We are the joint purchasing office of several public waste and heating utilities, whose crews break worn lining out of rotary kilns and furnaces.
We are tendering for a remote-controlled, tracked demolition robot of the 3 t class, with its breaker, so that nobody has to stand under loose brick.

1. Quantity and price: about 150 machines a year, at no more than €180,000 each with breaker.
2. Tools: a breaker of 610 J and 300 kg. The machine must also carry tools of up to 450 kg at full reach in any direction, on level ground, without tipping.
3. Reach to the chisel's tip: at least 5.2 m out from the turning centre, and 5.6 m above the floor. It must work all round without being moved.
4. Access: openings 1,400 mm wide. While working, it must stand within a strip 2.5 m wide.
5. Mass: 3,450 kg with breaker and oil, to suit our trailers.
6. Travel: at least 1.8 km/h on the level, and up 20° ramps.
7. Supply: our 400 V, 50 Hz outlets, IEC 60309, 63 A, 3P+E. Drive power is 22 kW.
8. Arm and machine must hold their position if a supply line bursts or the power fails.
9. Control from 20 m away. A stop on the machine, a stop by the operator or a lost signal must halt all motion, to ISO 13849-1 PL d. Restart only on a deliberate command.
10. Surroundings: falling brick, abrasive dust, and lining and floors that are still hot.
11. Upkeep in our own workshops: worn pivots can be renewed, and the main bought units have published standard interfaces, so that we can tender for spares. The isolator and oil filler are reached without tools.
12. One person can change the tool on site with hand tools.

---

**Narrow to travel, wide to work**

Two demands pull against each other: a 1,400 mm opening, and 450 kg at full reach. I start with the tipping case, arm straight out across the tracks. My estimate puts the centre of mass about 970 mm from the slew axis. Tracks that pass the opening reach at most 700 mm from the centre, so no track width will do. I need legs that fold.

The tracks are 300 mm wide on a 900 mm gauge, which makes 1,200 mm overall. Four outriggers pivot 230 mm from the centreline. Down, their toes spread 2,190 mm; swung up through 90°, the feet lie 580 mm from the centre, inside the tracks. With the legs down, the tracks hang 70 mm above the floor, so steel feet and not rubber stand on hot brick. The feet are screwed on, because they wear.

That still leaves little margin, so two 100 mm steel plates of about 116 kg each go into the tail, one each side of the cooler. They act 0.72 m behind the axis, and the tool hangs 5.0 m in front: 231 × (1.10 + 0.72) / (5.0 − 1.10) is about 108 kg more tool before tipping. I estimate a tipping load of 585 kg with them, and under 480 kg without. They cost mass that I don't have, but I put stability first. Flame-cut plate needs no casting pattern, which suits the price.

**The arm**

A two-part arm is simpler, but the foot of its long link stays put. I choose three parts: 850, 2,230 and 1,035 mm between pins, then 1,405 mm to the chisel's tip. The short first link swings from 45° to 128° and carries the elbow from 1,161 mm ahead of the slew axis to 37 mm, so the arm's weight comes back over the machine for travel. With the rest level, the tip reaches 1,161 + 2,230 + 1,035 + 1,405 = 5,831 mm. Upward, with the first link at 116°, it reaches 825 + 764 + 4,670 = 6,259 mm.

The breaker needs oil anyway, and cylinders take its shocks better than screws or gears, so every arm joint gets one, at 18 MPa:

- Arm 1 has a 140 mm bore and a 60 mm rod. It holds the arm by pulling, so its long rod can't buckle under that load. It gives 226 kN against an estimated 194 kN. At 45° its lever is 184 mm, which makes 42 kNm.
- Arm 2 has a 115 mm bore: 187 kN against about 150 kN. A 100 mm bore gives only 141 kN.
- Arm 3 and the tool tilt have 100 mm bores: 141 kN against about 73 and 32 kN. The tilt is oversized so that the two share their parts.
- The legs use the 115 mm size. With a lever of 112 mm, each gives 21 kNm, or 24 kN at the toe. Four of them lift about 40 kN of machine easily. With 450 kg of tool far out over one corner, that foot carries about 25 kN, more than its cylinder can lift, but the shut-in oil holds up to 34 kN before the valve relieves at 25 MPa.

Seven of the eight cylinders share a 55 mm rod with its seals, which serves both the price and the spares store.

Cylinder 1 pulls on the middle of the elbow pin, about 110 mm from its supports: 113 kN × 0.11 m is 12.4 kNm, or 250 MPa in an 80 mm pin. A 60 mm pin would see 590 MPa, and 810 MPa when the holding valve relieves at 25 MPa, which is past the yield of 42CrMo4. The other pivot pins are 45 and 60 mm. They are turned, induction-hardened and ground, and run in pressed-in bronze bushes behind dust seals. On most of them, bolted caps drive slit sleeves up tapered ends and lock the pin in its fork, so the bush wears and not the steelwork.

Arm 2 is a 180 × 140 × 10 mm hollow section, and the lower half of arm 1 a closed box, since slewing against the work twists both. At the cylinder lugs, 450 kg of tool bends arm 2 with 12.1 kNm, or 47 MPa in the tube, before the arm's own weight and the breaker's blows. The fatigue of the lugs' welds under all three is not yet calculated.

**Turning and driving**

For work all round I take a bought ball slewing ring with internal teeth. An orbital motor of 500 cm³ turns it at 6:1. After losses it gives about 1,220 N m, so 7.3 kNm at the body. Tool and arm come to roughly 18,000 kg m² at full reach, so they reach 36°/s in about 1.5 s. At the tip that torque is only 1.25 kN sideways: enough to aim, not to pry. Tool and arm tilt the ring with about 40 kNm, which is 4 × 40 / (16 × 0.57) = 18 kN on the worst inner M16 bolt, against a proof load of 130 kN in class 10.9. The preload that keeps the joint shut under the breaker's blows has still to be worked out.

A swivel on the axis takes oil to tracks and legs. The mains lead enters the body directly, which saves slip rings for 400 V, but the operator has to watch the trailing cable when turning.

Each track drive gives 2.4 kNm at a radius of 200 mm, so the pair pull 24 kN. A 20° ramp asks for about 14 kN, plus some 4 kN of rolling drag.

**Oil and current**

65 l/min at 18 MPa is 19.5 kW, which at 90% efficiency takes 21.7 kW: a 22 kW motor drawing 41 A, with a soft starter. The motor has an IEC 160 frame and the pump an SAE C flange, so both can be tendered. But 22 kW in that frame is a high-output version, which fewer makers offer; the usual 180 frame would not fit. A 13-section proportional valve block feeds everything. The breaker's hoses are DN19, where 65 l/min runs at 3.8 m/s; in DN10 it would be 14 m/s. Their unions on arm 2 narrow to 12 mm, where the oil runs at 9.6 m/s and loses some pressure.

Every cylinder has a twin holding valve welded to its barrel, with a steel pipe to the far port, so no hose lies between valve and load. The slew and travel drives have brakes. The operator steers by radio, which needs no control cable over the rubble. On either stop or a lost signal, a two-channel safety relay cuts both the valve coils' supply and the motor's contactor, and waits for a start command.

Eleven hoses climb the arm. They drop in a loop behind a steel apron and rise beside arm 1, so the loop pays out as the arm reaches forward. Steel guards cover the cylinders of arms 2 and 3 and the tilt's barrel; the tilt's rod and cylinder 1 have none yet, and must get them before release.

**Made 150 times a year**

At this number, structural plates are laser-cut, mostly from S355, folded where that saves a seam, and welded. Pin holes are bored in line after welding, because welding pulls them out of line; for the same reason the slewing ring's seats are milled last. Barrels are honed once their fittings are on. The hoods are curved both ways. Pressed steel or injection moulding would need costly tools, so I vacuum-form them from 10 mm sheet, which leaves about 5 mm. Plain ASA would burn on once hot brick or oil had lit it, so the sheet is flame-retardant ABS, as is the rear cover.

Tracks and legs go on the chassis first. The body frame comes down with its ring, and both rows of bolts go in from below, where they can be tightened again in service. Arms 1 and 2 are pinned together on the floor and lowered in as one. Power pack, tank and cabinet follow, then arm 3, tool and covers.

The adapter's hooks hang over the holder's upper trunnions, so an unlocked tool stays on. It swings in, and a hand-pushed pin locks it.

**Check against the brief**

1. Price: not costed; parts and labour must first be added up against the €180,000. Laser-cut weldments, shared cylinder parts, formed hoods and flame-cut weights serve it.
2. Breaker: met, 610 J and 300 kg. 450 kg at full reach: to be tested; I estimate tipping at 585 kg. On its tracks alone: missed; the machine must keep its arm in, and so far only the operator sees to that.
3. Reach: met, 5.83 m out and 6.26 m up. The body turns all round; only the trailing cable limits repeated turns.
4. Access: met, 1,200 mm over the tracks and about 1,265 mm with the mains coupler hanging at the side. Standing width: met, 2,190 mm over the feet; with the body turned across, the cable holder reaches about 1,145 mm from the centre, still inside the strip.
5. Mass: missed. I estimate 3,960 kg before about 80 kg of oil, some 17% over. The counterweights are only part of it; at this mass the buyer would need a heavier trailer.
6. Speed: met by calculation. 27 l/min turns each 18 cm³ motor's 53:1 gearbox at 28 rpm, which at 200 mm radius is 2.1 km/h, against 1.8. Ramp: pull suffices; grip and balance to be calculated, then tested.
7. Supply and power: met, 22 kW, and about 42 A with the 24 V supply, from a 63 A outlet.
8. Holding: provided at every cylinder and drive; to be tested.
9. Control range: to be tested. Restart: met as wired, since the safety relay waits for the start button. PL d: not shown; it has to be calculated for the whole chain, from stops and radio to contactor and valves. The hand-held transmitter isn't in the model yet: it must be bought with the receiver as one set, and have joysticks, a stop button and a start button.
10. Brick and dust: partly guarded, to be tested. Heat: missed, since the hoses under arm 3 lie open to it. The ABS hoods, which still soften in heat, and, when travelling, the rubber tracks are the other weak spots, to be tested.
11. Upkeep: met for the pivots, isolator and filler: bushes press out, and the hoods come off by thumb screws. Interfaces: missed in part. Motor and pump have standard flanges, but no standard fixes those of the slewing ring, swivel and track drives. For these I have yet to publish mounting drawings.
12. Tool change: to be tested. The breaker's two hoses need a spanner; only the spare circuit has quick couplings.

**What I do next**

These needs are still missed, and the model below has none of the changes that they call for. All five hold up its release, as do the guards that cylinder 1 and the tilt's rod still lack.

1. Tipping: sensors on legs and arm must keep the arm within a safe reach, still to be worked out, until all four feet have been set down firmly, and must keep the legs from being raised while it is out. The swivel passes only oil, so I also have to work out how the legs' signals reach the body.
2. Fire: a burnt hose would spray oil onto hot brick. The hoses under arm 3 need fire sleeves. These make the tilt's two hoses about 25 mm thick, but they lie 18 mm apart in their eye on arm 3, so their run has to be laid anew. The circuit needs a fire-resistant fluid, to be checked against pump and seals.
3. Shock: an angle sensor on the slew must stop the body before the mains lead winds up and tears. How far the lead lets it turn has to be worked out, and so has the sensor's wiring, since all nine cable entries of the cabinet are taken.
4. Mass: taking 590 kg out of the body would cost stability, so I ask the buyer: may the machine weigh 4,040 kg? If not, frame and arm must be recalculated.
5. Interfaces: I ask the buyer whether the mounting drawings of slewing ring, swivel and track drives suffice to tender for spares.

design.py (build123d, millimetres) builds the pieces and their assembly, and ends with product, the parts list, where each made piece names the folder of its shop programs. Its other words: bodies: what moves as one, the first standing still; joins: how the copies of a body hold; joints: a tree, each at 0 in the pose drawn; stops: copies that meet at the end of a range; loops: pins that close a linkage; couples: gears, screws, belts and cables; cables: drawn only; order: each copy with the way it comes from, and how far; show: about six seconds of the product at work; yearly: how many are made in a year; spec: the ratings, loads, sizes and flows of such a product; drives: what moves each axis; tools: tool points with their payload; harnesses: wires and cables with their ends, holds and runs, cut to length. Part 1 of 6:

FILE: design.py
"""Electro-hydraulic demolition robot of the 3 t class: tracks, four outriggers, slewing body, three-part arm, breaker."""
import math
from functools import cache

from build123d import *


SLEW, ARM1_ANGLE, ARM2_ANGLE, ARM3_ANGLE, TOOL_ANGLE = 220, 127, 68, -25, -14
LEG_LIFT = {"front left": 0, "front right": 0, "rear left": 0, "rear right": 11}

# ---- Travel of each link against the one before
ARM1_TRAVEL, ARM2_TRAVEL, ARM3_TRAVEL, TOOL_TRAVEL, LEG_TRAVEL = (45, 128), (-136, -26), (-110, 10), (-95, 45), (0, 90)
PRESSURE, RELIEF = 18, 25  # MPa: working, and where the holding valves relieve
ARM_FLOW, LEG_FLOW = 45, 35  # l/min through one valve section, of the pump's 65

# ---- Pins and bushes: the small size for cylinders, legs and linkage, the large one for the arm's foot and head; cylinder 1 pulls on the elbow pin
PIN, BIG_PIN, ELBOW_PIN = 45, 60, 80
PIN_NAMES = {PIN: "Pin", BIG_PIN: "Large pin", ELBOW_PIN: "Elbow pin"}
BUSHES = {PIN: ("Bush", 55), BIG_PIN: ("Large bush", 70), ELBOW_PIN: ("Elbow bush", 62)}
BUSH_WALL, BUSH_SUNK, DUST_SEAL_W, GREASE_GROOVE = 5, 4.5, 4, (4, 1)
PIN_PLAY, LEAD_IN, SIDE_PLAY = 0.08, 1, 1
EDGE_BREAK = 0.25  # on cut edges that a hand meets
BUSH_GRIP, ELBOW_GRIP, BUSH_OVERSIZE = 0.06, 0.09, 0.02  # pressed in, a bush closes by nearly its grip and runs with 0.11 of play
CAP_T, CAP_RIM, PIN_BOLT, PIN_BOLT_L, AXLE_BOLT_L, PIN_THREAD = 8, 8, 16, 30, 40, 28
TAPER_L, TAPER_DROP, SLEEVE_DEPTH, SLEEVE_PROUD = 19, 4, 17.5, 0.5
HUB, BIG_HUB, ELBOW_HUB, CHEEK_HUB, HEEL_L, BOSS_T, NIPPLE, GREASE_WAY = 80, 100, 120, 120, 71, 14, 6, 8
PITCH = {3: 0.5, 4: 0.7, 5: 0.8, 6: 1, 8: 1.25, 10: 1.5, 12: 1.75, 16: 2}
CLEAR = {3: 3.4, 4: 4.5, 5: 5.5, 6: 6.6, 8: 9, 10: 11, 12: 13.5, 16: 17.5}

# ---- Cylinders
EYE_W, EYE_FLAT, CYL_CAP_T, CYL_STOP, PISTON_L = 150, 42, 16, 68, 45
SMALL = dict(bore=100, tube=120, rod=55, stud=42, thread=105, pin=PIN, eye=90, width=EYE_W, flat=EYE_FLAT)
MEDIUM = dict(SMALL, bore=115, tube=135, thread=120)
LARGE = dict(bore=140, tube=160, rod=60, stud=52, thread=145, pin=BIG_PIN, eye=120, width=170, flat=50)
NARROW = dict(pin=ELBOW_PIN, eye=140, width=76, flat=60)  # the rod eye of cylinder 1
SIZES = {"Small": SMALL, "Medium": MEDIUM, "Large": LARGE}
FAMILIES = {"Leg": "Medium", "Arm 1": "Large", "Arm 2": "Medium", "Arm 3": "Small", "Tilt": "Small"}
SEAM_ROOT, SEAM_HALF = 1.5, 4.5  # the V between barrel and cap: its root face, and half its width
GLAND_FLANGE, GLAND_THREAD, GLAND_SPIGOT, GLAND_NOSE = 10, 22, 18, 12
GLAND_L = GLAND_FLANGE + GLAND_THREAD + GLAND_SPIGOT + GLAND_NOSE
BARREL_START = EYE_FLAT + CYL_CAP_T
UNDERCUT, UNDERCUT_W, STUD_RING, FINE_PITCH, SPANNER_HOLE = 1.5, 4, 2, 2, 8  # the round neck behind the rod's thread holds an O-ring
PORT_HOLE, PORT_RISE, PORT_REACH, BASE_PORT = 10, 16, 34, 70
MANIFOLD, MANIFOLD_HALF, MANIFOLD_H, HOSE_PORT_Y, HOSE_PORT_L = (-12, 76), 28, 30, 18, 16
PIPE_D, PIPE_WALL = 12, 1.5
SEAL_DEPTH, SEAL_W, WIPER_W, WIPER_MOUTH = 5, 8, 5, 3
GUIDE_T, PISTON_GUIDE_W, ROD_GUIDE_W, METAL_GAP = 1.5, 9.7, 25, 0.3  # the guide rings keep iron and steel this far apart
PISTON_GUIDES = (4.5, PISTON_L - 4.5 - PISTON_GUIDE_W)
ROD_GUIDE_AT, ROD_SEAL_AT, WIPER_AT, O_RING_AT, O_RING = 7, 38, 55, 19, 3.5  # from the gland's nose
FORK, DECK_FORK = EYE_W / 2 + SIDE_PLAY, LARGE["width"] / 2 + SIDE_PLAY  # half the gap of a fork that takes an eye
GUARD_T, GUARD_OVER, ROD_GUARD_OVER, GUARD_HALF, ROD_GUARD_HALF, GUARD_L = 3, 74, 83, 111, 116, 625
SADDLE_T, SADDLE_SCREW, SADDLES_AT, TAIL_SCREWS = 15, 48, (150, 430), (-65, -100)

# ---- Undercarriage
TRACK_GAUGE, TRACK_W, AXLE_Z = 900, 300, 310
TRACK_INNER, TRACK_CARCASS, TRACK_LUG, TRACK_GUIDE = 185, 30, 25, 26
SPROCKET_TEETH, TRACK_LINKS, WHEEL_T = 16, 52, 25
TRACK_PITCH = 2 * math.pi * (TRACK_INNER + TRACK_CARCASS / 2) / SPROCKET_TEETH
WHEEL_X = (TRACK_LINKS - SPROCKET_TEETH) * TRACK_PITCH / 4
ROLLER_D, ROLLER_WAIST, THRUST_T, END_FLOAT = 130, 74, 2, 0.5
ROLLERS = [(x, ROLLER_D / 2 - TRACK_INNER) for x in (-390, -130, 130, 390)]
FRAME_T, FRAME_TOP, FRAME_BOTTOM, FRAME_END, SHEET_T = 10, 130, -168, 490, 6
YOKE_BACK, BULKHEAD_X, BULKHEAD_T, RAM_SPIGOT = -500, -200, 20, 30
DRIVE_PILOT, DRIVE_BOLTS, HUB_PILOT, HUB_BOLTS = 165, (97, 8, 22.5), 190, (115, 8)  # bolts: radius, count, first angle
CHASSIS_W, CHASSIS_L, CHASSIS_LOW, CHASSIS_TOP, CHASSIS_T, END_T = 400, 1800, 210, 561, 12, 20
TRACK_GAP = (TRACK_GAUGE - CHASSIS_W) / 2 - FORK - FRAME_T
BEAM_W, BEAM_H, BEAM_T, BEAM_Y, TRAVEL_HOSE_HOLE = 200, 150, 10, 250, (500, 400)
LID_T, LID_START, LID_SCREWS = 4, 325, (420, 840)
RING_WALL_Y, RING_GUSSET_Y, LASHING_LUG_X, BELLY_DRAIN, SOCKET_HOLE = 205, 105, 170, 30, 36
NECK_W, NECK_H, NECK_T, NECK_Z = 260, 140, 12, 360

# ---- Outriggers; in a leg's own plane, from its pivot, x outward
LEG_X, LEG_Y, LEG_Z = 230, 1150, 350
LEG_BASE, LEG_ROD = Vector(-100, 185), Vector(630, -225)
BRACKET_T, LEG_T, LEG_WEB_T, LEG_ROOT = 20, 10, 8, 58
LEG_IN = FORK + BRACKET_T + SIDE_PLAY
LEG_SHOULDER, LEG_TOE, LEG_HEEL = Vector(240, 158), Vector(830, -215), 690
FOOT_T, SOLE_T, FOOT_W, FOOT_LIP = 12, 15, 280, 35
LEG_SOLE = FOOT_T + SOLE_T - LEG_Z
FOOT_SCREWS = [(x, z) for x in (720, 790) for z in (-55, 55)]
LEG_HOOD_T, LEG_HOOD_OVER, LEG_HOOD_HALF, HOOD_SADDLE_Z, HOOD_SADDLE_SCREW = 4, 62, 110, 28, 20
HOOD_BROW, HOOD_BUFFER = Vector(225, LEG_HOOD_OVER + LEG_HOOD_T), Vector(-84, 7)
HOOD_LIP = HOOD_BROW + polar(175, -32)

# ---- Slew
RING_SEAT_T, RING_H, RING_STEP, RING_OD, RACE_D = 25, 60, 10, 730, 620
RING_RECESS, INNER_RING_D, SEAT_ISLAND, PILOT_PLAY = 3, RACE_D - 2, 495, 0.1  # each ring sits in a recess that is milled after welding
INNER_BOLTS, OUTER_BOLTS = (285, 16, 11.25), (342, 16)
SLEW_MODULE, RING_TEETH, PINION_TEETH, SPLINE = 5, 102, 17, (8, 36, 42, 7)  # ISO 14 spline: count, root, tip, width
SPLINE_PLAY = (0.04, 0.4, 0.07)  # off the shaft, ISO 14 sliding fit: it centres on the root (f7), clears the tips (a11) and drives by the flanks (d10)
ROOT_FILLET = [(0, 4), (0.55, 1.35), (2.2, 0)]  # as the hob leaves it: mm above the root, degrees wider
PINION_X = -SLEW_MODULE * (RING_TEETH - PINION_TEETH) / 2
SLEW_PILOT, SLEW_BOLTS = 100, (72, 4)
SWIVEL_D, SWIVEL_BOLTS, SWIVEL_FLATS, SWIVEL_LOW, SWIVEL_TOP = 160, (95, 4), 144, 430, 730
SEAT_TOP = CHASSIS_TOP + RING_SEAT_T
RING_Z, FIXTURE_HOLES = SEAT_TOP - RING_RECESS, (RING_OD / 2 + 7, 8)
TORQUE_SCREWS, FORK_PLAY, GEAR_NIPPLE = [(-70, 94), (70, 94)], 1.5, (246, 45)
DECK_HOLE, DECK_RING, DECK_RING_Z, DECK_GROOVE = 164, 8, 684, (150, 8.6)  # groove: diameter, width

# ---- Body: x forward from the slew axis, y to the left, z from the floor
DECK_Z, DECK_T = 675, 20
DECK_TOP, RING_SPACER_T = DECK_Z + DECK_T, DECK_Z - RING_Z - RING_STEP - RING_H + RING_RECESS
BODY_HALF, NOSE_START, NOSE_R, NOSE_TURN, HOOD_REAR, TAIL, SLOT = 550, 540, 240, 85, -630, -790, 205
SKIRT_T, SKIRT_CREASE, SKIRT_TUCK, SKIRT_FACETS = 5, 775, 46, 8
SEAM, SEAM_GAP = [(HOOD_REAR, 860), (220, 860), (400, 1025), (850, 1025)], 4
HOOD_T, HOOD_WAIST, ROOF_Z, ROOF_FLAT, ROOF_DROP = 5.25, 1070, 1530, -380, 250  # the wall is what forming leaves of 10 mm sheet
GRILLE_LOW, GRILLE_HIGH, GRILLE_REAR, GRILLE_INNER, GRILLE_BACK = 1095, 1235, (410, 320), 255, 440
SLATS, SLAT_T, GRILLE_BACK_T = [1112 + 26 * k for k in range(5)], 6, 4
HANDLE, HANDLE_SIZE, HANDLE_R, GRILLE_R = (-540, 930), (125, 48), 16, 25
VENT_Z, VENT_H, VENT_TURNS = 912, 80, [14 + 5 * k for k in range(9)]
SKIRT_SCREW_Z, SKIRT_POSTS = (940, 825), [(0, -25, 1), (NOSE_TURN, 45, 2)]  # turn, run, screws
SILL_SCREWS, SILL_SCREW_AT, REFLECTOR_AT = [x + way * 28 for x in (515, 20) for way in (-1, 1)], 42, (95, 880)  # down the sill's slope; run and height
CHEEK_T, CHEEK_IN, CHEEK_TOP, DECK_RIBS, DECK_RIB_H = 12, 191, 1515, (100, 285, 695), 60
REAR_T, REAR_R, REAR_LOW, REAR_WALL_T = 4, 110, 655, 20
WALL_FRONT = TAIL + REAR_T + REAR_WALL_T
REAR_SCREWS = [(y, z) for y in (-300, 300) for z in (830, 1280)]
COOLER_Z, COOLER_W, COOLER_H = 1190, 360, 380
COOLER_SCREWS = [(y, COOLER_Z + z) for y in (-150, 150) for z in (-172, 172)]
WEIGHT_T, WEIGHT_Y, WEIGHT_Z, WEIGHT_H, WEIGHT_SCREWS = 100, (212, 480), 1022, 600, [(280, -150), (280, 150), (385, -90), (385, 90)]
TOP_T, TOP_FRONT, TOP_SCREWS = 5, -230, (-590, -270)
APRON_TOP, APRON_SLOPE, APRON_L, APRON_HALF, APRON_SCREWS = (TOP_FRONT + 6, CHEEK_TOP - 8), -66, 600, CHEEK_IN - 0.2, [(90, 24), (520, 24)]
HOLDER_AT, LEAD_AT, STOP_AT, AERIAL_AT = (-500, 0), (-400, 70), (-560, -120), (-300, -110)
HOOD_SCREWS, HOOD_SCREW_Y, WASHER_T, TONGUE_T, TONGUES = (-500, -100, 350), 232, 2, 5, (-400, 100)
HOOD_LEAN, TAB_T, TAB_UNDER = 7.8, 8, HOOD_T + 0.5  # the roof's slope to the side, at the screws
LAMP_AT, LAMP_SHELF_Z, LAMP_SHELF_T, LAMP_SCREWS = (745, 345), 1080, 8, [(-100, -45), (-100, 45)]

MOTOR_X, MOTOR_FLANGE_Y, MOUNT_H, SHAFT_HEIGHT = -470, -70, 35, 160  # IEC 160 L, B35
MOTOR_Z = DECK_TOP + MOUNT_H + SHAFT_HEIGHT
MOTOR_FEET = [(x, y) for x in (-127, 127) for y in (108, 362)]
BELL_L, PUMP_BOLTS = 180, 181  # SAE C two-bolt flange, 127 pilot
TANK_X, TANK_Y, TANK_Z, TANK_T, TANK_TOP_T = (-255, 300), (-505, -215), (715, 1230), 3, 10
TANK_FEET, TANK_SCREWS, BAFFLE_Y = (-300, -405), (-275, 320), -292
FILTER_AT, BREATHER_AT, LEVEL_AT, SUCTION_AT = (-120, -350), (200, -300), (40, -255), (-255, 755)
HATCH_AT, HATCH_D, HATCH_SCREWS = (65, -395), 150, (90, 6)
SUCTION_BORE, SUCTION_WALL, HOSE_TAIL, HOSE_GRIP, HOSE_BEAD, SUCTION_TURN = 38, 6, 55, 42, 1, 65  # DN38
VALVE_AT, VALVE_SECTION, VALVE_SCREWS = (-420, 0, 1140), 32, [(x, y) for x in (-80, -20) for y in (-272, 272)]
FUNCTIONS = ["extra", "arm 1", "front left leg", "rear left leg", "left track", "slew", "right track",
             "front right leg", "rear right leg", "arm 2", "arm 3", "tilt", "breaker"]
CABINET_AT, CABINET, CABINET_T, BUFFER_H, FRAME_EARTH = (20, 1000), (550, 540, 200), 2, 25, (350, 1040)
CABINET_LID_T, GASKET_T, LID_GAP, LID_POST_D = 3, 6, 4, 16  # the gasket is squeezed to the gap
CABINET_FEET = [(x, y) for x in (-225, 150) for y in (-228, 228)]
CABINET_POSTS = [(x, y) for x in (-260, 260) for y in (-255, 255)]
PANEL_Z, PANEL_T, PANEL_STUDS = 12, 6, [(x, y) for x in (-200, 230) for y in (-215, 155)]
MAINS_ROW, MOTOR_ROW, TERMINAL_Z, POLE = 205, 100, 55, 18
BOARD_AT, BOARD, BOARD_T, BOARD_RISE = (-120, -90), (220, 160), 1.6, 10
BOARD_HOLES = [(x, y) for x in (-104, 0, 104) for y in (-74, 74)]
ENTRY_AT, ENTRY_PITCH = (-120, 160), 22
ENTRY = {"left lamp": 5.6, "right lamp": 5.6, "tank": 5.3, "stop": 5.7, "fan": 5.6, "pressure": 5.3, "coils A": 10.1, "coils B": 10.1, "aerial": 5}
COIL_NETS = {bank: [f"{function.upper().replace(' ', '_')}_{bank}" for function in FUNCTIONS] for bank in "AB"}
SOCKETS = {  # on the controller board: place, and the net of each pin. No plug fits another's socket, but for the lamps and the fan
    "supply": ((34, -64), ["+24V", "+24V", "GND", "GND"]),
    "radio": ((4, -64), ["+24V_LOGIC", "GND", "CAN_H", "CAN_L", "STOP_1", "LOOP_1", "STOP_2", "LOOP_2", "MIRROR", "RESTART"]),
    "contactor": ((-17, -64), ["RUN", "CONTACTOR", "+24V_LOGIC", "MIRROR"]), "left lamp": ((-88, 60), ["+24V_AUX", "LAMPS"]), "right lamp": ((-66, 60), ["+24V_AUX", "LAMPS"]),
    "tank": ((-44, 60), ["+24V_LOGIC", "OIL_LEVEL", "GND", "OIL_HEAT"]), "stop": ((-22, 60), ["TEST_1", "STOP_1", "TEST_2", "STOP_2"]),
    "fan": ((0, 60), ["+24V_AUX", "FAN"]), "pressure": ((20, 60), ["+24V_LOGIC", "PRESSURE", "GND", "GND"]),
    "coils A": ((46, 60), COIL_NETS["A"] + ["+24V_COILS"] * 3), "coils B": ((80, 60), COIL_NETS["B"] + ["+24V_COILS"] * 3),
    "safety": ((86, -64), ["+24V_FUSED", "GND", "TEST_1", "LOOP_1", "TEST_2", "+24V_LOGIC", "LOOP_2", "RESTART", "+24V_LOGIC", "RUN", "+24V_COILS"]),
}
SOCKET_WAYS = {"pressure": 6, "stop": 8, "safety": 12, "coils B": 18}  # housings with empty ways
RAIL_D, RAIL_REACH, RAILS, CROSS_RAIL_D, CROSS_RAIL = 10, 60, [(-125, 1410), (415, 1250)], 16, (-240, 1445)

# ---- Arm: each link in its own plane, from its pivot, x along the link
ARM_FOOT, CYL1_BASE = Vector(560, 825), Vector(185, 805)
ARM1_L, ARM2_L, ARM3_L = 850, 2230, 1035
CYL2_ROD, CYL2_BASE, CYL3_BASE = Vector(515, -65), Vector(1100, -165), Vector(1240, -165)
CYL3_ROD, CYL4_BASE, ROCKER_PIVOT = Vector(235, -165), Vector(-45, 205), Vector(860, 0)
ROCKER_L, CYL4_ROD, LINK_L, LINK_PIN, LOCK_PIN = 410, Vector(300, 70), 235, Vector(120, 300), Vector(120, 45)
ROCKER_BAR, ROCKER_BAR_D = Vector(203, 48), 32
ARM1_IN, PLATE_T, LUG_T = 125, 20, 25
ARM1_BACK, ARM1_BACK_END, ARM1_FOLD, ARM1_FOLD_ANGLE, ARM1_FOLD_R, ARM1_DRAIN = 21, 548, 370, 45, 25, (12, 35)  # drain: diameter, place
TUBE_W, TUBE_H, TUBE_T, TUBE_START, TUBE_END, TUBE_CAP_T = 180, 140, 10, 115, 2020, 5
EAR_IN = TUBE_W / 2
EAR_OUT = EAR_IN + PLATE_T
ARM3_T, ARM3_BACK, ARM3_BELLY, ARM3_WEB_START, WEB_T, WELD_LAND = 12, 70, -92, 25, 10, 8
HOOPS, HOOP, HOOP_RISE, HOOP_ROD = (400, 1170), (100, 105), 26, 14  # raised to clear the hoods when the arm is folded
FITTINGS_X, FITTINGS = 1610, [(-35, 125), (-35, 175), (20, 140), (20, 195)]
SHIELD, SHIELD_HALF, SHIELD_SCREWS = (1620, 2110), 250, [(x, z) for x in (1680, 1980) for z in (-45, 45)]
TRUNNION_L, ADAPTER_IN, ADAPTER_X, ADAPTER_T, ADAPTER, LIP_HOLE = 41, 131, 190, 20, (580, 440), 26
LOCK_CONE, LOCK_HOLE, LOCK_PLAY, LOCK_NOSE, LINCH_PIN = (110, 58, 15), 46, 0.2, (28, 30), 10  # cone: foot, top, height; nose: length, tip
HOOK_WALL, HOOK_CROWN, HOOK_LIP, SEAT_PLAY, HITCH_SWING = 55, 80, 25, 0.3, 25
BREAKER_Y, BREAKER_L, BREAKER_FLANGE_T, CHISEL_D, CHISEL_TIP, BLOW = 115, 730, 35, 80, 1405, 40
BREAKER_X = ADAPTER_X + ADAPTER_T
BREAKER_BOLTS = [(y, z) for y in (-190, 190) for z in (-55, 0, 55)]
TOOL_HOSE_Z = 185

S355, S235, CRMO, C45 = "structural steel S355", "mild steel S235", "alloy steel 42CrMo4", "steel C45"
YELLOW, DARK, BLACK, ZINC = "#f6b800 paint", "#2e2d2a paint", "#161616 paint", "zinc steel"


# ======== Sketching aids

def polar(length, angle):
    return Vector(length * math.cos(math.radians(angle)), length * math.sin(math.radians(angle)))


def heading(v):
    return math.degrees(math.atan2(v.Y, v.X))


def spun(v, angle):
    return v.rotate(Axis.Z, angle)


def bolt_circle(radius, count, start=0):
    return [polar(radius, start + 360 * k / count) for k in range(count)]


def chain(runs, close=True):
    """Straight lines that join the runs in turn; a run is one point, or three on an arc."""
    edges = []
    for k, run in enumerate(runs):
        if len(run) == 3:
            edges.append(Edge.make_three_point_arc(*run))
        after = runs[(k + 1) % len(runs)][0]
        if (close or k + 1 < len(runs)) and (after - run[-1]).length > 1e-6:
            edges.append(Edge.make_line(run[-1], after))
    return Wire(edges)


def rounded_path(*corners, close=True):
    """A path through corners (x, y) or (x, y, radius)."""
    points, runs = [Vector(*tuple(c)[:2]) for c in corners], []
    for k, (corner, at) in enumerate(zip(corners, points)):
        radius = (*corner, 0)[2]
        if not radius:
            runs.append([at])
            continue
        back, on = (points[k - 1] - at).normalized(), (points[(k + 1) % len(points)] - at).normalized()
        half = math.acos(back.dot(on)) / 2
        leg, rise = radius / math.tan(half), radius / math.sin(half) - radius
        runs.append([at + back * leg, at + (back + on).normalized() * rise, at + on * leg])
    return chain(runs, close)


def outline(*corners):
    face = Face(rounded_path(*corners))
    return face if face.normal_at().Z > 0 else -face


def lobes(*circles):
    """The face inside a line drawn anticlockwise round circles (centre, radius); a negative radius is a hollow."""
    circles = [(Vector(c), r) for c, r in circles]
    normals = [heading(b - a) - math.degrees(math.acos((ra - rb) / (b - a).length))
               for (a, ra), (b, rb) in zip(circles, circles[1:] + circles[:1])]
    runs = []
    for k, (centre, radius) in enumerate(circles):
        sweep_by = (normals[k] - normals[k - 1]) % math.copysign(360, radius)
        runs.append([centre + polar(radius, normals[k - 1] + sweep_by * f) for f in (0, 0.5, 1)] if radius else [centre])
    return Face(chain(runs))


def bent_strip(points, thickness, radius):
    """The section of a bent sheet that lies to the left of the line through the points."""
    points = [Vector(p) for p in points]
    ways = [heading(b - a) for a, b in zip(points, points[1:])]
    right, left = [], []
    for at, before, after in zip(points, ways[:1] + ways, ways + ways[-1:]):
        turn = (after - before + 180) % 360 - 180
        other = at + polar(thickness / math.cos(math.radians(turn / 2)), before + turn / 2 + 90)
        right.append((at.X, at.Y, turn and radius + thickness * (turn > 0)))
        left.append((other.X, other.Y, turn and radius + thickness * (turn < 0)))
    return outline(*right, *left[::-1])


def channel(half, over, depth, thickness):
    """The section of a folded channel: its inside is 2 x half wide, with the web at over and the flanges down to depth."""
    return bent_strip([(-half, depth), (-half, over), (half, over), (half, depth)], thickness, thickness)


def gear_face(teeth, root, tip, thinning):
    """Involute teeth of the slew module, 20 degrees, the first one on +x."""
    pitch_r = SLEW_MODULE * teeth / 2
    base = pitch_r * math.cos(math.radians(20))

    def half(r):
        involute = [math.tan(a) - a for a in (math.radians(20), math.acos(min(base / r, 1)))]
        return math.degrees(math.pi / 2 / teeth - thinning / 2 / pitch_r + involute[0] - involute[1])

    flank, runs = (max(root, base), pitch_r, tip), []
    for k in range(teeth):
        middle = 360 * k / teeth
        foot = [[[polar(root + rise, middle + side * (half(root) + wider)) for rise, wider in ROOT_FILLET[::-side]]] if root < base else [] for side in (-1, 1)]
        runs += [*foot[0], [polar(r, middle - half(r)) for r in flank], [polar(r, middle + half(r)) for r in flank[::-1]], *foot[1]]
    return Face(chain(runs))


def holes(d, *at):
    with Locations(*at):
        Circle(d / 2, mode=Mode.SUBTRACT)


def window(width, height, radius, *at):
    with Locations(*at):
        RectangleRounded(width, height, radius, mode=Mode.SUBTRACT)


def span(x0, x1, y0, y1, radius=0):
    return outline((x0, y0, radius), (x1, y0, radius), (x1, y1, radius), (x0, y1, radius))


def boss(d, length, way, *at, mode=Mode.ADD):
    """Round bosses that run from each point along way."""
    add([Solid.make_cylinder(d / 2, length, Plane(p, z_dir=way)) for p in at], mode=mode)


def drill(d, depth, way, *at):
    boss(d, depth, way, *at, mode=Mode.SUBTRACT)


def tapped(d, depth, way, *at):
    """Blind threads, with the core hole three pitches deeper."""
    drill(d, depth, way, *at)
    drill(d - PITCH[d], depth + 3 * PITCH[d], way, *at)


def countersunk(d, depth, way, *at):
    drill(CLEAR[d], depth, way, *at)
    add([Solid.make_cone(1.12 * d, 0, 1.12 * d, Plane(p, z_dir=way)) for p in at], mode=Mode.SUBTRACT)


def block(x, y, z, radius=0, along=Axis.Z, mode=Mode.ADD):
    """A block between two values on each axis, its edges along one axis rounded."""
    solid = Solid.make_box(x[1] - x[0], y[1] - y[0], z[1] - z[0], Plane((x[0], y[0], z[0])))
    add(solid.fillet(radius, solid.edges().filter_by(along)) if radius else solid, mode=mode)


def hexagon(flats, length, way, *at, mode=Mode.ADD):
    face = outline(*bolt_circle(flats / math.sqrt(3), 6))
    add([Solid.extrude(Plane(p, z_dir=way) * face, Vector(way) * length) for p in at], mode=mode)


def sleeve(outer, bore, length):
    """A turned ring from z = 0 up, with a lead-in on every edge."""
    with BuildPart() as p:
        with BuildSketch(Plane.XZ) as section:
            add(span(bore / 2, outer / 2, 0, length))
            chamfer(section.vertices(), LEAD_IN)
        revolve(axis=Axis.Z)
    return p.part


def break_edges(sheet, thickness):
    """Chamfers the cut edges on both faces of a sheet; round holes lie under heads and caps, and are left square."""
    broad = [face for face in sheet.faces() if 2 * face.area / face.outer_wire().length > thickness]
    rims = [edge for face in broad for edge in face.edges() if not edge.is_closed]
    chamfer([edge for edge in rims if rims.count(edge) == 1], EDGE_BREAK)


def bent_rod(d, *corners, bore=0):
    path = rounded_path(*corners, close=False)
    with BuildPart() as p:
        with BuildSketch(Plane(path @ 0, z_dir=path % 0)):
            Circle(d / 2)
            if bore:
                Circle(bore / 2, mode=Mode.SUBTRACT)
        sweep(path=path)
    return p.part


def hollow_section(width, height, wall, length):
    with BuildPart() as p:
        with BuildSketch():
            RectangleRounded(width, height, 2 * wall)
            RectangleRounded(width - 2 * wall, height - 2 * wall, wall, mode=Mode.SUBTRACT)
        extrude(amount=length)
    return p.part


X, Y, Z = Vector(1, 0, 0), Vector(0, 1, 0), Vector(0, 0, 1)
ORIGIN = Vector(0, 0, 0)

# ======== The list of pieces

PIECES, MAKERS = {}, {}


def listed(name, entry):
    def note(maker):
        PIECES[name], MAKERS[name] = entry, cache(maker)
        return MAKERS[name]
    return note


def made(name, material, finish, **more):
    return listed(name, dict(folder=name.lower().replace(" ", "_"), material=material, finish=finish, **more))


def bought(name, sold_as, material, finish, grams, **more):
    return listed(name, dict(bought=sold_as, material=material, finish=finish, grams=grams, **more))


def threads(d, length, way, *at, male=False, pitch=None):
    return [{"male": male, "d": d, "pitch": pitch or PITCH[d], "from": tuple(Vector(p)), "to": tuple(Vector(p) + way * length)} for p in at]


# ======== Standard screws: class 10.9; those in tapped steel go in with thread locker, as do pistons and glands

CAP_HEAD = {3: (5.5, 2.5), 4: (7, 3), 5: (8.5, 4), 6: (10, 5), 8: (13, 6), 10: (16, 8), 12: (18, 10), 16: (24, 14)}
BUTTON_HEAD = {6: (10.5, 4), 8: (14, 5), 10: (17.5, 6)}
HEX_HEAD = {10: (16, 6.4), 12: (18, 7.5), 16: (24, 10)}
STANDARDS = {"Cap screw": "ISO4762", "Button screw": "ISO7380", "Bolt": "ISO4017", "Sunk screw": "ISO10642", "Set screw": "ISO4026"}


@cache
def make_screw(kind, d, length):
    with BuildPart() as p:
        boss(d, length, -Z, ORIGIN)
        if kind == "Bolt":
            hexagon(*HEX_HEAD[d], Z, ORIGIN)
        elif kind == "Cap screw":
            boss(CAP_HEAD[d][0], d, Z, ORIGIN)
            hexagon(CAP_HEAD[d][1], 0.55 * d, -Z, Z * d, mode=Mode.SUBTRACT)
        elif kind == "Button screw":
            rim, high = BUTTON_HEAD[d][0] / 2, 0.55 * d
            with BuildSketch(Plane.XZ):
                add(Face(chain([[ORIGIN], [X * rim], [Vector(rim, 0.15 * high), Vector(0.75 * rim, 0.65 * high), Vector(0.4 * rim, high)], [Y * high]])))
            revolve(axis=Axis.Z)
            hexagon(BUTTON_HEAD[d][1], 0.6 * high, -Z, Z * high, mode=Mode.SUBTRACT)
        else:
            if kind == "Sunk screw":
                Cone(d / 2, 1.12 * d, 0.62 * d, align=(Align.CENTER, Align.CENTER, Align.MAX))
            hexagon(d // 2 + (kind == "Sunk screw") * d // 6, 0.44 * d, -Z, ORIGIN, mode=Mode.SUBTRACT)
    return p.part


def screw(kind, d, length):
    name = f"{kind} M{d}x{length}"
    PIECES[name] = {"bought": f"{STANDARDS[kind]} M{d}x{length}"}
    return name


@bought("Lock nut M16", "all-metal lock nut ISO 7042 M16, class 10", "steel", ZINC, 36, threads=threads(16, 16.4, Z, ORIGIN))
def make_lock_nut_m16():
    with BuildPart() as p:
        hexagon(24, 13, Z, ORIGIN)
        boss(22, 16.4, Z, ORIGIN)
        Hole(8)
    return p.part


LOCK_WASHER_T = 3.4


@bought("Lock washer", "wedge-locking washer pair M16, 17 x 30.7 x 3.4, hardened", "steel", ZINC, 12)
def make_lock_washer():
    with BuildPart() as p:
        boss(30.7, LOCK_WASHER_T, Z, ORIGIN)
        Hole(8.5)
    return p.part


# ======== Pins, caps, bushes and their seats

def pin(d, length, taper=(TAPER_L, TAPER_DROP), ends=(Z, -Z)):
    """Quenched and tempered bar, induction-hardened and ground. At each end a bolted cap drives a slit sleeve up the taper, which wedges the pin fast in its fork."""
    r, end, (run, drop) = (d - PIN_PLAY) / 2, length / 2, taper
    with BuildPart() as p:
        with BuildSketch(Plane.XZ):
            add(outline((0, -end), (r - drop, -end), (r, run - end), (r, end - run), (r - drop, end), (0, end)))
        revolve(axis=Axis.Z)
        for way in ends:
            tapped(PIN_BOLT, PIN_THREAD, -way, way * end)
    return p.part


PIN_SIZES = {
    "Axle": (PIN, 2 * FORK), "Leg pin": (PIN, 2 * (LEG_IN + LEG_T + BOSS_T)), "Bracket pin": (PIN, 2 * (FORK + BRACKET_T)),
    "Linkage pin": (PIN, 2 * EAR_OUT), "Arm 3 lug pin": (PIN, 2 * (FORK + ARM3_T + BOSS_T)), "Arm 1 lug pin": (PIN, 2 * (ARM1_IN + PLATE_T)),
    "Hitch pin": (PIN, 2 * (EAR_OUT + TRUNNION_L)), "Foot pin": (BIG_PIN, 2 * (CHEEK_IN + CHEEK_T)), "Elbow pin": (ELBOW_PIN, 2 * (ARM1_IN + PLATE_T)),
    "Head pin": (BIG_PIN, 2 * EAR_OUT), "Deck lug pin": (BIG_PIN, 2 * (DECK_FORK + LUG_T)), "Idler axle": (PIN, 2 * (FORK - FRAME_T - SIDE_PLAY)),
}
WHEEL_HALF = {name: PIN_SIZES[name][1] / 2 - THRUST_T - END_FLOAT for name in ("Axle", "Idler axle")}


def axle(d, length):
    """Its bolts clamp it between two plates, so it can't turn. The grease comes in through the bolt at +z, and out between the bushes."""
    with BuildPart() as p:
        add(pin(d, length, (3 * LEAD_IN, LEAD_IN)))
        drill(GREASE_WAY, length, Z, -Z * GREASE_WAY)
        drill(NIPPLE, d, X, ORIGIN)
    return p.part


@made("Axle", CRMO, "steel")
def make_axle():
    return axle(*PIN_SIZES["Axle"])


@made("Idler axle", CRMO, "steel")
def make_idler_axle():
    return axle(*PIN_SIZES["Idler axle"])


@made("Leg pin", CRMO, "steel")
def make_leg_pin():
    return pin(*PIN_SIZES["Leg pin"])


DOG_HOLE, DOG_DEPTH, DOG_SCREW_L = 10.5, 10, 30
DOG_ANGLE = 165  # from outward: the screw enters the lug's inner flank, clear of the two sides that carry the leg cylinder's thrust


@made("Bracket pin", CRMO, "steel")
def make_bracket_pin():
    """The leg's hood leaves no room for caps: a screw in the bracket reaches into its pocket"""
    with BuildPart() as p:
        add(pin(*PIN_SIZES["Bracket pin"], (3 * LEAD_IN, LEAD_IN), ends=[Z]))
        drill(DOG_HOLE, DOG_DEPTH, -Y, (0, PIN / 2, -FORK - BRACKET_T / 2))
    return p.part


@made("Linkage pin", CRMO, "steel")
def make_linkage_pin():
    return pin(*PIN_SIZES["Linkage pin"])


@made("Arm 3 lug pin", CRMO, "steel")
def make_arm_3_lug_pin():
    return pin(*PIN_SIZES["Arm 3 lug pin"])


@made("Arm 1 lug pin", CRMO, "steel")
def make_arm_1_lug_pin():
    return pin(*PIN_SIZES["Arm 1 lug pin"])


@made("Hitch pin", CRMO, "steel")
def make_hitch_pin():
    return pin(*PIN_SIZES["Hitch pin"])


@made("Foot pin", CRMO, "steel")
def make_foot_pin():
    return pin(*PIN_SIZES["Foot pin"])


@made("Elbow pin", CRMO, "steel")
def make_elbow_pin():
    return pin(*PIN_SIZES["Elbow pin"])


@made("Head pin", CRMO, "steel")
def make_head_pin():
    return pin(*PIN_SIZES["Head pin"])


@made("Deck lug pin", CRMO, "steel")
def make_deck_lug_pin():
    return pin(*PIN_SIZES["Deck lug pin"])


@made("Pin cap", S355, ZINC)
def make_pin_cap():
    return sleeve(PIN + 2 * CAP_RIM, CLEAR[PIN_BOLT], CAP_T)


@made("Large pin cap", S355, ZINC)
def make_large_pin_cap():
    return sleeve(BIG_PIN + 2 * CAP_RIM, CLEAR[PIN_BOLT], CAP_T)


@made("Elbow pin cap", S355, ZINC)
def make_elbow_pin_cap():
    return sleeve(ELBOW_PIN + 2 * CAP_RIM, CLEAR[PIN_BOLT], CAP_T)


def pin_sleeve(d):
    """From the pin's end face, z outward. It slides in with the pin's play, which the first half turn of the bolt takes up."""
    r = (d - PIN_PLAY) / 2
    inside = [(r - TAPER_DROP * (1 + z / TAPER_L), z) for z in (SLEEVE_PROUD, -SLEEVE_DEPTH)]
    with BuildPart() as p:
        with BuildSketch(Plane.XZ):
            add(outline(*inside, (r, -SLEEVE_DEPTH), (r, SLEEVE_PROUD)))
        revolve(axis=Axis.Z, revolution_arc=356)
    return p.part


@bought("Pin sleeve", "slit expanding sleeve 45 x 18 for tapered pivot pins", "steel", ZINC, 48)
def make_pin_sleeve():
    return pin_sleeve(PIN)


@bought("Large pin sleeve", "slit expanding sleeve 60 x 18 for tapered pivot pins", "steel", ZINC, 64)
def make_large_pin_sleeve():
    return pin_sleeve(BIG_PIN)


@bought("Elbow pin sleeve", "slit expanding sleeve 80 x 18 for tapered pivot pins", "steel", ZINC, 86)
def make_elbow_pin_sleeve():
    return pin_sleeve(ELBOW_PIN)


def dust_seal(d):
    """From the seat's mouth, z outward; its lip is drawn free, so it reaches a little into the pin, and lets spent grease out."""
    r, seat = (d - PIN_PLAY) / 2, d / 2 + BUSH_WALL
    with BuildPart() as p:
        with BuildSketch(Plane.XZ):
            add(outline((r + 1.5, -DUST_SEAL_W), (seat, -DUST_SEAL_W), (seat, 0), (r + 1.5, 0), (r - 0.7, -1)))
        revolve(axis=Axis.Z)
    return p.part


@bought("Pin seal", "pivot dust lip seal 45 x 55 x 4, polyurethane", "TPU", "blue plastic", 6)
def make_pin_seal():
    return dust_seal(PIN)


@bought("Large pin seal", "pivot dust lip seal 60 x 70 x 4, polyurethane", "TPU", "blue plastic", 8)
def make_large_pin_seal():
    return dust_seal(BIG_PIN)


@bought("Elbow pin seal", "pivot dust lip seal 80 x 90 x 4, polyurethane", "TPU", "blue plastic", 10)
def make_elbow_pin_seal():
    return dust_seal(ELBOW_PIN)


def bush(d, grip=BUSH_GRIP):
    """A groove leads the grease along its bore."""
    with BuildPart() as p:
        add(sleeve(d + 2 * BUSH_WALL + grip, d + grip + BUSH_OVERSIZE, BUSHES[d][1]))
        block((0, d / 2 + GREASE_GROOVE[1]), (-GREASE_GROOVE[0] / 2, GREASE_GROOVE[0] / 2), (0, BUSHES[d][1]), mode=Mode.SUBTRACT)
    return p.part


@made("Bush", "phosphor bronze", "bronze")
def make_bush():
    return bush(PIN)


@made("Large bush", "phosphor bronze", "bronze")
def make_large_bush():
    return bush(BIG_PIN)


@made("Elbow bush", "phosphor bronze", "bronze")
def make_elbow_bush():
    with BuildPart() as p:
        add(bush(ELBOW_PIN, ELBOW_GRIP))
        drill(NIPPLE, ELBOW_PIN, X, Z * BUSHES[ELBOW_PIN][1] / 2)  # lies under the grease nipple
    return p.part


@made("Pin boss", S355, YELLOW)
def make_pin_boss():
    return sleeve(HUB, PIN, BOSS_T)


@made("Arm 1 lug boss", S355, YELLOW)
def make_arm_1_lug_boss():
    return sleeve(HUB, PIN, ARM1_IN - FORK)


@made("Trunnion", S355, YELLOW)
def make_trunnion():
    return sleeve(HUB, PIN, TRUNNION_L)


@made("Lock boss", S355, YELLOW)
def make_lock_boss():
    """Its cone steers the adapter's cheek into place from 15 mm aside."""
    (foot, top, rise), bore, length = LOCK_CONE, PIN / 2, ADAPTER_IN - SIDE_PLAY - EAR_OUT
    with BuildPart() as p:
        with BuildSketch(Plane.XZ):
            add(outline((bore + LEAD_IN, 0), (foot / 2 - LEAD_IN, 0), (foot / 2, LEAD_IN), (foot / 2, length - rise), (top / 2, length),
                        (bore + 2 * LEAD_IN, length), (bore, length - 2 * LEAD_IN), (bore, LEAD_IN)))
        revolve(axis=Axis.Z)
    return p.part


@made("Elbow boss", S355, YELLOW)
def make_elbow_boss():
    return sleeve(ELBOW_HUB, ELBOW_PIN, BOSS_T)


@made("Cheek boss", S355, DARK)
def make_cheek_boss():
    return sleeve(CHEEK_HUB, BIG_PIN, CHEEK_IN - ARM1_IN - PLATE_T - SIDE_PLAY)


def bush_seat(outer, d, length):
    """Takes the bushes of a pin; the grease comes in between them, from -x."""
    with BuildPart() as p:
        add(sleeve(outer, d + 2 * BUSH_WALL, length))
        drill(NIPPLE, outer, -X, Z * length / 2)
    return p.part


@bought("Grease nipple", "cone-head grease nipple M6 x 1", "steel", ZINC, 3, threads=threads(NIPPLE, 5.5, -Z, ORIGIN, male=True))
def make_grease_nipple():
    with BuildPart() as p:
        boss(NIPPLE, 5.5, -Z, ORIGIN)
        hexagon(7, 3, Z, ORIGIN)
        with BuildSketch(Plane.XZ):
            add(outline((0, 3), (2.5, 3), (2.5, 6), (3.25, 7.5), (1.6, 10.5), (0, 10.5)))
        revolve(axis=Axis.Z)
    return p.part


@bought("Grease bolt", "hollow hexagon bolt M16 x 40 with grease nipple", "steel", ZINC, 95, threads=threads(PIN_BOLT, AXLE_BOLT_L, -Z, ORIGIN, male=True))
def make_grease_bolt():
    with BuildPart() as p:
        add(make_screw("Bolt", PIN_BOLT, AXLE_BOLT_L))
        with Locations(Z * HEX_HEAD[PIN_BOLT][1]):
            add(make_grease_nipple())
        drill(5, AXLE_BOLT_L + 4, -Z, Z * 4)
    return p.part


@made("Leg pivot tube", S355, DARK)
def make_leg_pivot_tube():
    return bush_seat(HUB, PIN, 2 * (FORK + BRACKET_T))


@made("Linkage tube", S355, YELLOW)
def make_linkage_tube():
    return bush_seat(HUB, PIN, 2 * (EAR_IN - SIDE_PLAY))


@made("Idler hub", S355, DARK)
def make_idler_hub():
    return sleeve(HUB, PIN + 2 * BUSH_WALL, 2 * WHEEL_HALF["Idler axle"])


@made("Foot tube", S355, YELLOW)
def make_foot_tube():
    return bush_seat(BIG_HUB, BIG_PIN, 2 * (ARM1_IN + PLATE_T))


@made("Heel tube", S355, YELLOW)
def make_heel_tube():
    return bush_seat(ELBOW_HUB, ELBOW_PIN, HEEL_L)


@made("Head tube", S355, YELLOW)
def make_head_tube():
    return bush_seat(BIG_HUB, BIG_PIN, 2 * (EAR_IN - SIDE_PLAY))


# ======== Linkage: the length of each cylinder at an angle of its joint

def rocker_angle(tilt):
    reach = X * ARM3_L + spun(LINK_PIN, tilt) - ROCKER_PIVOT
    return heading(reach) + math.degrees(math.acos((ROCKER_L ** 2 + reach.length ** 2 - LINK_L ** 2) / (2 * ROCKER_L * reach.length)))


def stroke_of(length_at, travel):
    """Closed length and stroke, in whole millimetres."""
    closed, extended = sorted(length_at(angle).length for angle in travel)
    return round(closed) - 1, round(extended) - round(closed) + 2


LINKAGES = {  # from pin to pin at an angle of the joint, and the joint's travel
    "Leg": (lambda a: spun(LEG_ROD, a) - LEG_BASE, LEG_TRAVEL),
    "Arm 1": (lambda a: ARM_FOOT + polar(ARM1_L, a) - CYL1_BASE, ARM1_TRAVEL),
    "Arm 2": (lambda a: X * ARM1_L + spun(CYL2_BASE, a) - CYL2_ROD, ARM2_TRAVEL),
    "Arm 3": (lambda a: X * ARM2_L + spun(CYL3_ROD, a) - CYL3_BASE, ARM3_TRAVEL),
    "Tilt": (lambda a: ROCKER_PIVOT + spun(CYL4_ROD, rocker_angle(a)) - CYL4_BASE, TOOL_TRAVEL),
}
STROKES = {kind: stroke_of(*linkage) for kind, linkage in LINKAGES.items()}


def gland_at(kind):
    return CYL_STOP + PISTON_L + STROKES[kind][1]


def ports_at(kind):
    return BASE_PORT, gland_at(kind) + GLAND_NOSE / 2


def rod_end(kind):
    size = SIZES[FAMILIES[kind]]
    return STROKES[kind][0] + EYE_FLAT - size["flat"] - (NARROW if size is LARGE else size)["flat"]


PORT_ANGLES = {"Leg": 45, "Arm 1": 35, "Arm 2": -135, "Arm 3": 138, "Tilt": -165}  # round the barrel, from the guard's side


# ======== Cylinders; the round pieces lie along z, with the back of the cap at EYE_FLAT

def barrel(size, kind):
    """Bevelled through its wall: the seam is fused down to the cap's spigot, which backs it."""
    mouth, bore, outer = gland_at(kind) + GLAND_L - GLAND_FLANGE, size["bore"] / 2, size["tube"] / 2
    thread, start = size["thread"] / 2, mouth - GLAND_THREAD
    with BuildPart() as p:
        with BuildSketch(Plane.XZ):  # the thread ends in a relief, from which a cone leads the seals into the bore
            add(outline((bore, BARREL_START), (bore + SEAM_ROOT, BARREL_START), (outer, BARREL_START + SEAM_HALF), (outer, mouth), (thread, mouth),
                        (thread, start + 2), (thread + 0.5, start + 2), (thread + 0.5, start - 2), (bore + 1, start - 2), (bore, start - 5)))
        revolve(axis=Axis.Z)
        drill(PORT_HOLE, outer + 1, polar(1, 90 + PORT_ANGLES[kind]), *(Z * z for z in ports_at(kind)))
    return p.part


def barrel_thread(size, kind):
    return threads(size["thread"], GLAND_THREAD - 2, -Z, Z * (gland_at(kind) + GLAND_L - GLAND_FLANGE), pitch=FINE_PITCH)


def rod(size, kind):
    """Its square end is friction-welded to the eye over the whole section."""
    r, stud, shoulder, end = (size["rod"] - PIN_PLAY) / 2, size["stud"] / 2, CYL_STOP + PISTON_L, rod_end(kind)
    neck = (stud - UNDERCUT + UNDERCUT_W / 2, shoulder - UNDERCUT_W / 2)
    with BuildPart() as p:
        with BuildSketch(Plane.XZ):
            add(outline((0, CYL_STOP), (stud - 1.5, CYL_STOP), (stud, CYL_STOP + 1.5), (stud, neck[1]), (neck[0], shoulder),
                        (r - 1, shoulder), (r, shoulder + 4), (r, end), (0, end)))
            holes(UNDERCUT_W, neck)
        revolve(axis=Axis.Z)
    return p.part


def stud_thread(size, male=True):
    return threads(size["stud"], PISTON_L - UNDERCUT_W, Z, Z * CYL_STOP * male, male=male, pitch=FINE_PITCH)


def eye(size):
    with BuildPart() as p:
        add(bush_seat(size["eye"], size["pin"], size["width"]))
        split(bisect_by=Plane.YZ.offset(size["flat"]), keep=Keep.BOTTOM)  # the flat that the cap or rod is welded to
    return p.part


def cylinder_cap(size):
    outer, spigot = size["tube"] / 2, size["bore"] / 2 - 0.2
    with BuildPart() as p:
        with BuildSketch(Plane.XZ):  # the boss stops the piston before it shuts the port
            add(outline((0, EYE_FLAT), (outer - 3, EYE_FLAT), (outer, EYE_FLAT + 3), (outer, BARREL_START - SEAM_HALF), (size["bore"] / 2 + SEAM_ROOT, BARREL_START),
                        (spigot, BARREL_START), (spigot, BARREL_START + 4), (spigot - 1, BARREL_START + 5), (28, BARREL_START + 5), (28, CYL_STOP - 1), (27, CYL_STOP), (0, CYL_STOP)))
        revolve(axis=Axis.Z)
    return p.part


def piston(size):
    r, root, land = size["bore"] / 2 - METAL_GAP, size["bore"] / 2 - SEAL_DEPTH, (PISTON_L - SEAL_W) / 2
    stud, run_out = size["stud"] / 2, PISTON_L - UNDERCUT_W
    seat = stud - UNDERCUT + 0.8 * STUD_RING
    with BuildPart() as p:
        with BuildSketch(Plane.XZ):
            add(outline((stud, 0), (r - 1, 0), (r, 2), (r, land), (root, land), (root, land + SEAL_W), (r, land + SEAL_W),
                        (r, PISTON_L - 2), (r - 1, PISTON_L), (seat + 0.4, PISTON_L), (seat, PISTON_L - 0.5), (seat, run_out), (stud, run_out)))
            add([span(size["bore"] / 2 - GUIDE_T, r, z, z + PISTON_GUIDE_W) for z in PISTON_GUIDES], mode=Mode.SUBTRACT)
        revolve(axis=Axis.Z)
        drill(SPANNER_HOLE, 8, Z, *bolt_circle(r - 13, 2))
    return p.part


def gland(size):
    r, spigot, thread, outer = size["rod"] / 2, size["bore"] / 2 - 0.05, size["thread"] / 2, size["tube"] / 2
    bore, flange = r + METAL_GAP, GLAND_L - GLAND_FLANGE
    with BuildPart() as p:
        with BuildSketch(Plane.XZ):
            add(outline((bore + 1, 0), (bore + 10, 0), (bore + 10, GLAND_NOSE), (spigot - 1, GLAND_NOSE), (spigot, GLAND_NOSE + 2), (spigot, flange - GLAND_THREAD),
                        (thread, flange - GLAND_THREAD + 2.5), (thread, flange - 4), (thread - 1.5, flange - 4), (thread - 1.5, flange), (outer, flange),
                        (outer, GLAND_L - 2), (outer - 2, GLAND_L), (r + WIPER_MOUTH + 0.5, GLAND_L), (r + WIPER_MOUTH, GLAND_L - 0.5),
                        (r + WIPER_MOUTH, WIPER_AT), (bore, WIPER_AT), (bore, 1)))
            add(span(spigot - 0.8 * O_RING, spigot, O_RING_AT - 2.5, O_RING_AT + 2.5), mode=Mode.SUBTRACT)
            for depth, z, width in ((GUIDE_T, ROD_GUIDE_AT, ROD_GUIDE_W), (SEAL_DEPTH, ROD_SEAL_AT, SEAL_W), (SEAL_DEPTH, WIPER_AT, WIPER_W)):
                add(span(r, r + depth, z, z + width), mode=Mode.SUBTRACT)
        revolve(axis=Axis.Z)
        drill(SPANNER_HOLE, 8, -Z, *(at + Z * GLAND_L for at in bolt_circle(outer - 14, 2)))
    return p.part


def gland_thread(size):
    return threads(size["thread"], GLAND_THREAD - 4, Z, Z * (GLAND_NOSE + GLAND_SPIGOT), male=True, pitch=FINE_PITCH)


def lip_seal(running, width, inward=True):
    """A polyurethane ring in a groove of that width, its lip drawn free, so it reaches a little past the running diameter."""
    way, r = (1 if inward else -1), running / 2
    with BuildPart() as p:
        with BuildSketch(Plane.XZ):
            add(outline((r + way * SEAL_DEPTH, 0.4), (r + way * SEAL_DEPTH, width - 0.4), (r + way * 1.5, width - 0.4), (r - way * 0.95, width / 2), (r + way * 1.5, 0.4)))
        revolve(axis=Axis.Z)
    return p.part

def wiper(size):
    """Its foot lies in an open ISO 6195 groove, and its lip stands out of the gland."""
    r, tip = size["rod"] / 2, GLAND_L - WIPER_AT + 1.5
    with BuildPart() as p:
        with BuildSketch(Plane.XZ):
            add(outline((r + 1, 0.2), (r + SEAL_DEPTH, 0.2), (r + SEAL_DEPTH, WIPER_W - 0.2), (r + 2.5, WIPER_W - 0.2), (r + 0.8, tip), (r - 0.8, tip - 0.5), (r + 1, WIPER_W - 1)))
        revolve(axis=Axis.Z)
    return p.part


def guide_ring(bore, groove):
    """Tape, cut to length and wound into a groove of that width."""
    with BuildPart() as p:
        with BuildSketch(Plane.XZ):
            add(span(bore / 2, bore / 2 + GUIDE_T - 0.03, 0.1, groove - 0.1))
        revolve(axis=Axis.Z, revolution_arc=357)
    return p.part


def o_ring(size):
    with BuildPart() as p:
        Torus(size["bore"] / 2 - 0.3 * O_RING - 0.05, O_RING / 2)
    return p.part


@made("Leg barrel", S355, BLACK, threads=barrel_thread(MEDIUM, "Leg"))
def make_leg_barrel():
    return barrel(MEDIUM, "Leg")


@made("Leg rod", S355, "chrome", threads=stud_thread(MEDIUM))
def make_leg_rod():
    return rod(MEDIUM, "Leg")


@made("Arm 1 barrel", S355, BLACK, threads=barrel_thread(LARGE, "Arm 1"))
def make_arm_1_barrel():
    return barrel(LARGE, "Arm 1")


@made("Arm 1 rod", S355, "chrome", threads=stud_thread(LARGE))
def make_arm_1_rod():
    return rod(LARGE, "Arm 1")


@made("Arm 2 barrel", S355, BLACK, threads=barrel_thread(MEDIUM, "Arm 2"))
def make_arm_2_barrel():
    return barrel(MEDIUM, "Arm 2")


@made("Arm 2 rod", S355, "chrome", threads=stud_thread(MEDIUM))
def make_arm_2_rod():
    return rod(MEDIUM, "Arm 2")


@made("Arm 3 barrel", S355, BLACK, threads=barrel_thread(SMALL, "Arm 3"))
def make_arm_3_barrel():
    return barrel(SMALL, "Arm 3")


@made("Arm 3 rod", S355, "chrome", threads=stud_thread(SMALL))
def make_arm_3_rod():
    return rod(SMALL, "Arm 3")


@made("Tilt barrel", S355, BLACK, threads=barrel_thread(SMALL, "Tilt"))
def make_tilt_barrel():
    return barrel(SMALL, "Tilt")


@made("Tilt rod", S355, "chrome", threads=stud_thread(SMALL))
def make_tilt_rod():
    return rod(SMALL, "Tilt")


@made("Small eye", S355, BLACK)
def make_small_eye():
    return eye(SMALL)


@made("Small cylinder cap", S355, BLACK)
def make_small_cylinder_cap():
    return cylinder_cap(SMALL)


@made("Small piston", "ductile iron", "cast iron", threads=stud_thread(SMALL, male=False))
def make_small_piston():
    return piston(SMALL)


@made("Small gland", "ductile iron", "blackened steel", threads=gland_thread(SMALL))
def make_small_gland():
    return gland(SMALL)


@bought("Small rod seal", "hydraulic rod seal 55 x 65 x 7, polyurethane, 400 bar", "TPU", "blue plastic", 7)
def make_small_rod_seal():
    return lip_seal(SMALL["rod"], SEAL_W)


@bought("Small wiper", "rod wiper 55 x 65 x 4.6/8.3, polyurethane", "TPU", "blue plastic", 4)
def make_small_wiper():
    return wiper(SMALL)


@bought("Small rod guide", "guide tape 24.8 x 1.5 for a 55 rod, bronze-filled PTFE", "PTFE", "brown plastic", 20, flexible=True)
def make_small_rod_guide():
    return guide_ring(SMALL["rod"], ROD_GUIDE_W)


@bought("Small piston seal", "double-acting piston seal 100 x 90 x 7, polyurethane, 400 bar", "TPU", "blue plastic", 12)
def make_small_piston_seal():
    return lip_seal(SMALL["bore"], SEAL_W, inward=False)


@bought("Small piston guide", "guide tape 9.5 x 1.5 for a 100 bore, bronze-filled PTFE", "PTFE", "brown plastic", 13, flexible=True)
def make_small_piston_guide():
    return guide_ring(SMALL["bore"] - 2 * GUIDE_T, PISTON_GUIDE_W)


@bought("Small gland ring", "O-ring 94 x 3.5, NBR 90", "rubber NBR", "black rubber", 4)
def make_small_gland_ring():
    return o_ring(SMALL)


@made("Medium cylinder cap", S355, BLACK)
def make_medium_cylinder_cap():
    return cylinder_cap(MEDIUM)


@made("Medium piston", "ductile iron", "cast iron", threads=stud_thread(MEDIUM, male=False))
def make_medium_piston():
    return piston(MEDIUM)


@made("Medium gland", "ductile iron", "blackened steel", threads=gland_thread(MEDIUM))
def make_medium_gland():
    return gland(MEDIUM)


@bought("Medium piston seal", "double-acting piston seal 115 x 105 x 7, polyurethane, 400 bar", "TPU", "blue plastic", 12)
def make_medium_piston_seal():
    return lip_seal(MEDIUM["bore"], SEAL_W, inward=False)


@bought("Medium piston guide", "guide tape 9.5 x 1.5 for a 115 bore, bronze-filled PTFE", "PTFE", "brown plastic", 15, flexible=True)
def make_medium_piston_guide():
    return guide_ring(MEDIUM["bore"] - 2 * GUIDE_T, PISTON_GUIDE_W)


@bought("Medium gland ring", "O-ring 109 x 3.5, NBR 90", "rubber NBR", "black rubber", 4)
def make_medium_gland_ring():
    return o_ring(MEDIUM)


@made("Large eye", S355, BLACK)
def make_large_eye():
    return eye(LARGE)


@made("Narrow eye", S355, BLACK)
def make_narrow_eye():
    return eye(NARROW)


@made("Large cylinder cap", S355, BLACK)
def make_large_cylinder_cap():
    return cylinder_cap(LARGE)


@made("Large piston", "ductile iron", "cast iron", threads=stud_thread(LARGE, male=False))
def make_large_piston():
    return piston(LARGE)


@made("Large gland", "ductile iron", "blackened steel", threads=gland_thread(LARGE))
def make_large_gland():
    return gland(LARGE)


@bought("Large rod seal", "hydraulic rod seal 60 x 70 x 7, polyurethane, 400 bar", "TPU", "blue plastic", 7)
def make_large_rod_seal():
    return lip_seal(LARGE["rod"], SEAL_W)


@bought("Large wiper", "rod wiper 60 x 70 x 4.6/8.3, polyurethane", "TPU", "blue plastic", 4)
def make_large_wiper():
    return wiper(LARGE)


@bought("Large rod guide", "guide tape 24.8 x 1.5 for a 60 rod, bronze-filled PTFE", "PTFE", "brown plastic", 22, flexible=True)
def make_large_rod_guide():
    return guide_ring(LARGE["rod"], ROD_GUIDE_W)


@bought("Large piston seal", "double-acting piston seal 140 x 130 x 7, polyurethane, 400 bar", "TPU", "blue plastic", 12)
def make_large_piston_seal():
    return lip_seal(LARGE["bore"], SEAL_W, inward=False)


@bought("Large piston guide", "guide tape 9.5 x 1.5 for a 140 bore, bronze-filled PTFE", "PTFE", "brown plastic", 19, flexible=True)
def make_large_piston_guide():
    return guide_ring(LARGE["bore"] - 2 * GUIDE_T, PISTON_GUIDE_W)


@bought("Large gland ring", "O-ring 134 x 3.5, NBR 90", "rubber NBR", "black rubber", 4)
def make_large_gland_ring():
    return o_ring(LARGE)


def neck_ring(size):
    with BuildPart() as p:
        Torus(size["stud"] / 2 - UNDERCUT + STUD_RING / 2, STUD_RING / 2)
    return p.part


@bought("Piston ring", "O-ring 39 x 2, NBR 90", "rubber NBR", "black rubber", 1)
def make_piston_ring():
    return neck_ring(SMALL)


@bought("Large piston ring", "O-ring 49 x 2, NBR 90", "rubber NBR", "black rubber", 1)
def make_large_piston_ring():
    return neck_ring(LARGE)


OIL_WAY = PIPE_D - 2 * PIPE_WALL


@bought("Port elbow", "weld-on port elbow for 12 mm steel tube, 350 bar", S235, BLACK, 130)
def make_port_elbow():
    with BuildPart() as p:
        boss(24, PORT_RISE + 10, Z, ORIGIN)
        boss(16, PORT_REACH, X, Z * PORT_RISE)
        drill(PORT_HOLE, PORT_RISE + 5, Z, ORIGIN)
        drill(OIL_WAY, PORT_REACH, X, Z * PORT_RISE)
    return p.part


def hose_ports(way):
    """The hose ends of a holding valve, for its own port and the far one; way 1 points them along the pipe."""
    return [Vector(MANIFOLD[way > 0] + way * HOSE_PORT_L, y, PORT_RISE) for y in (HOSE_PORT_Y, -HOSE_PORT_Y)]


PIPE_START = MANIFOLD[1] + 2 * HOSE_PORT_L
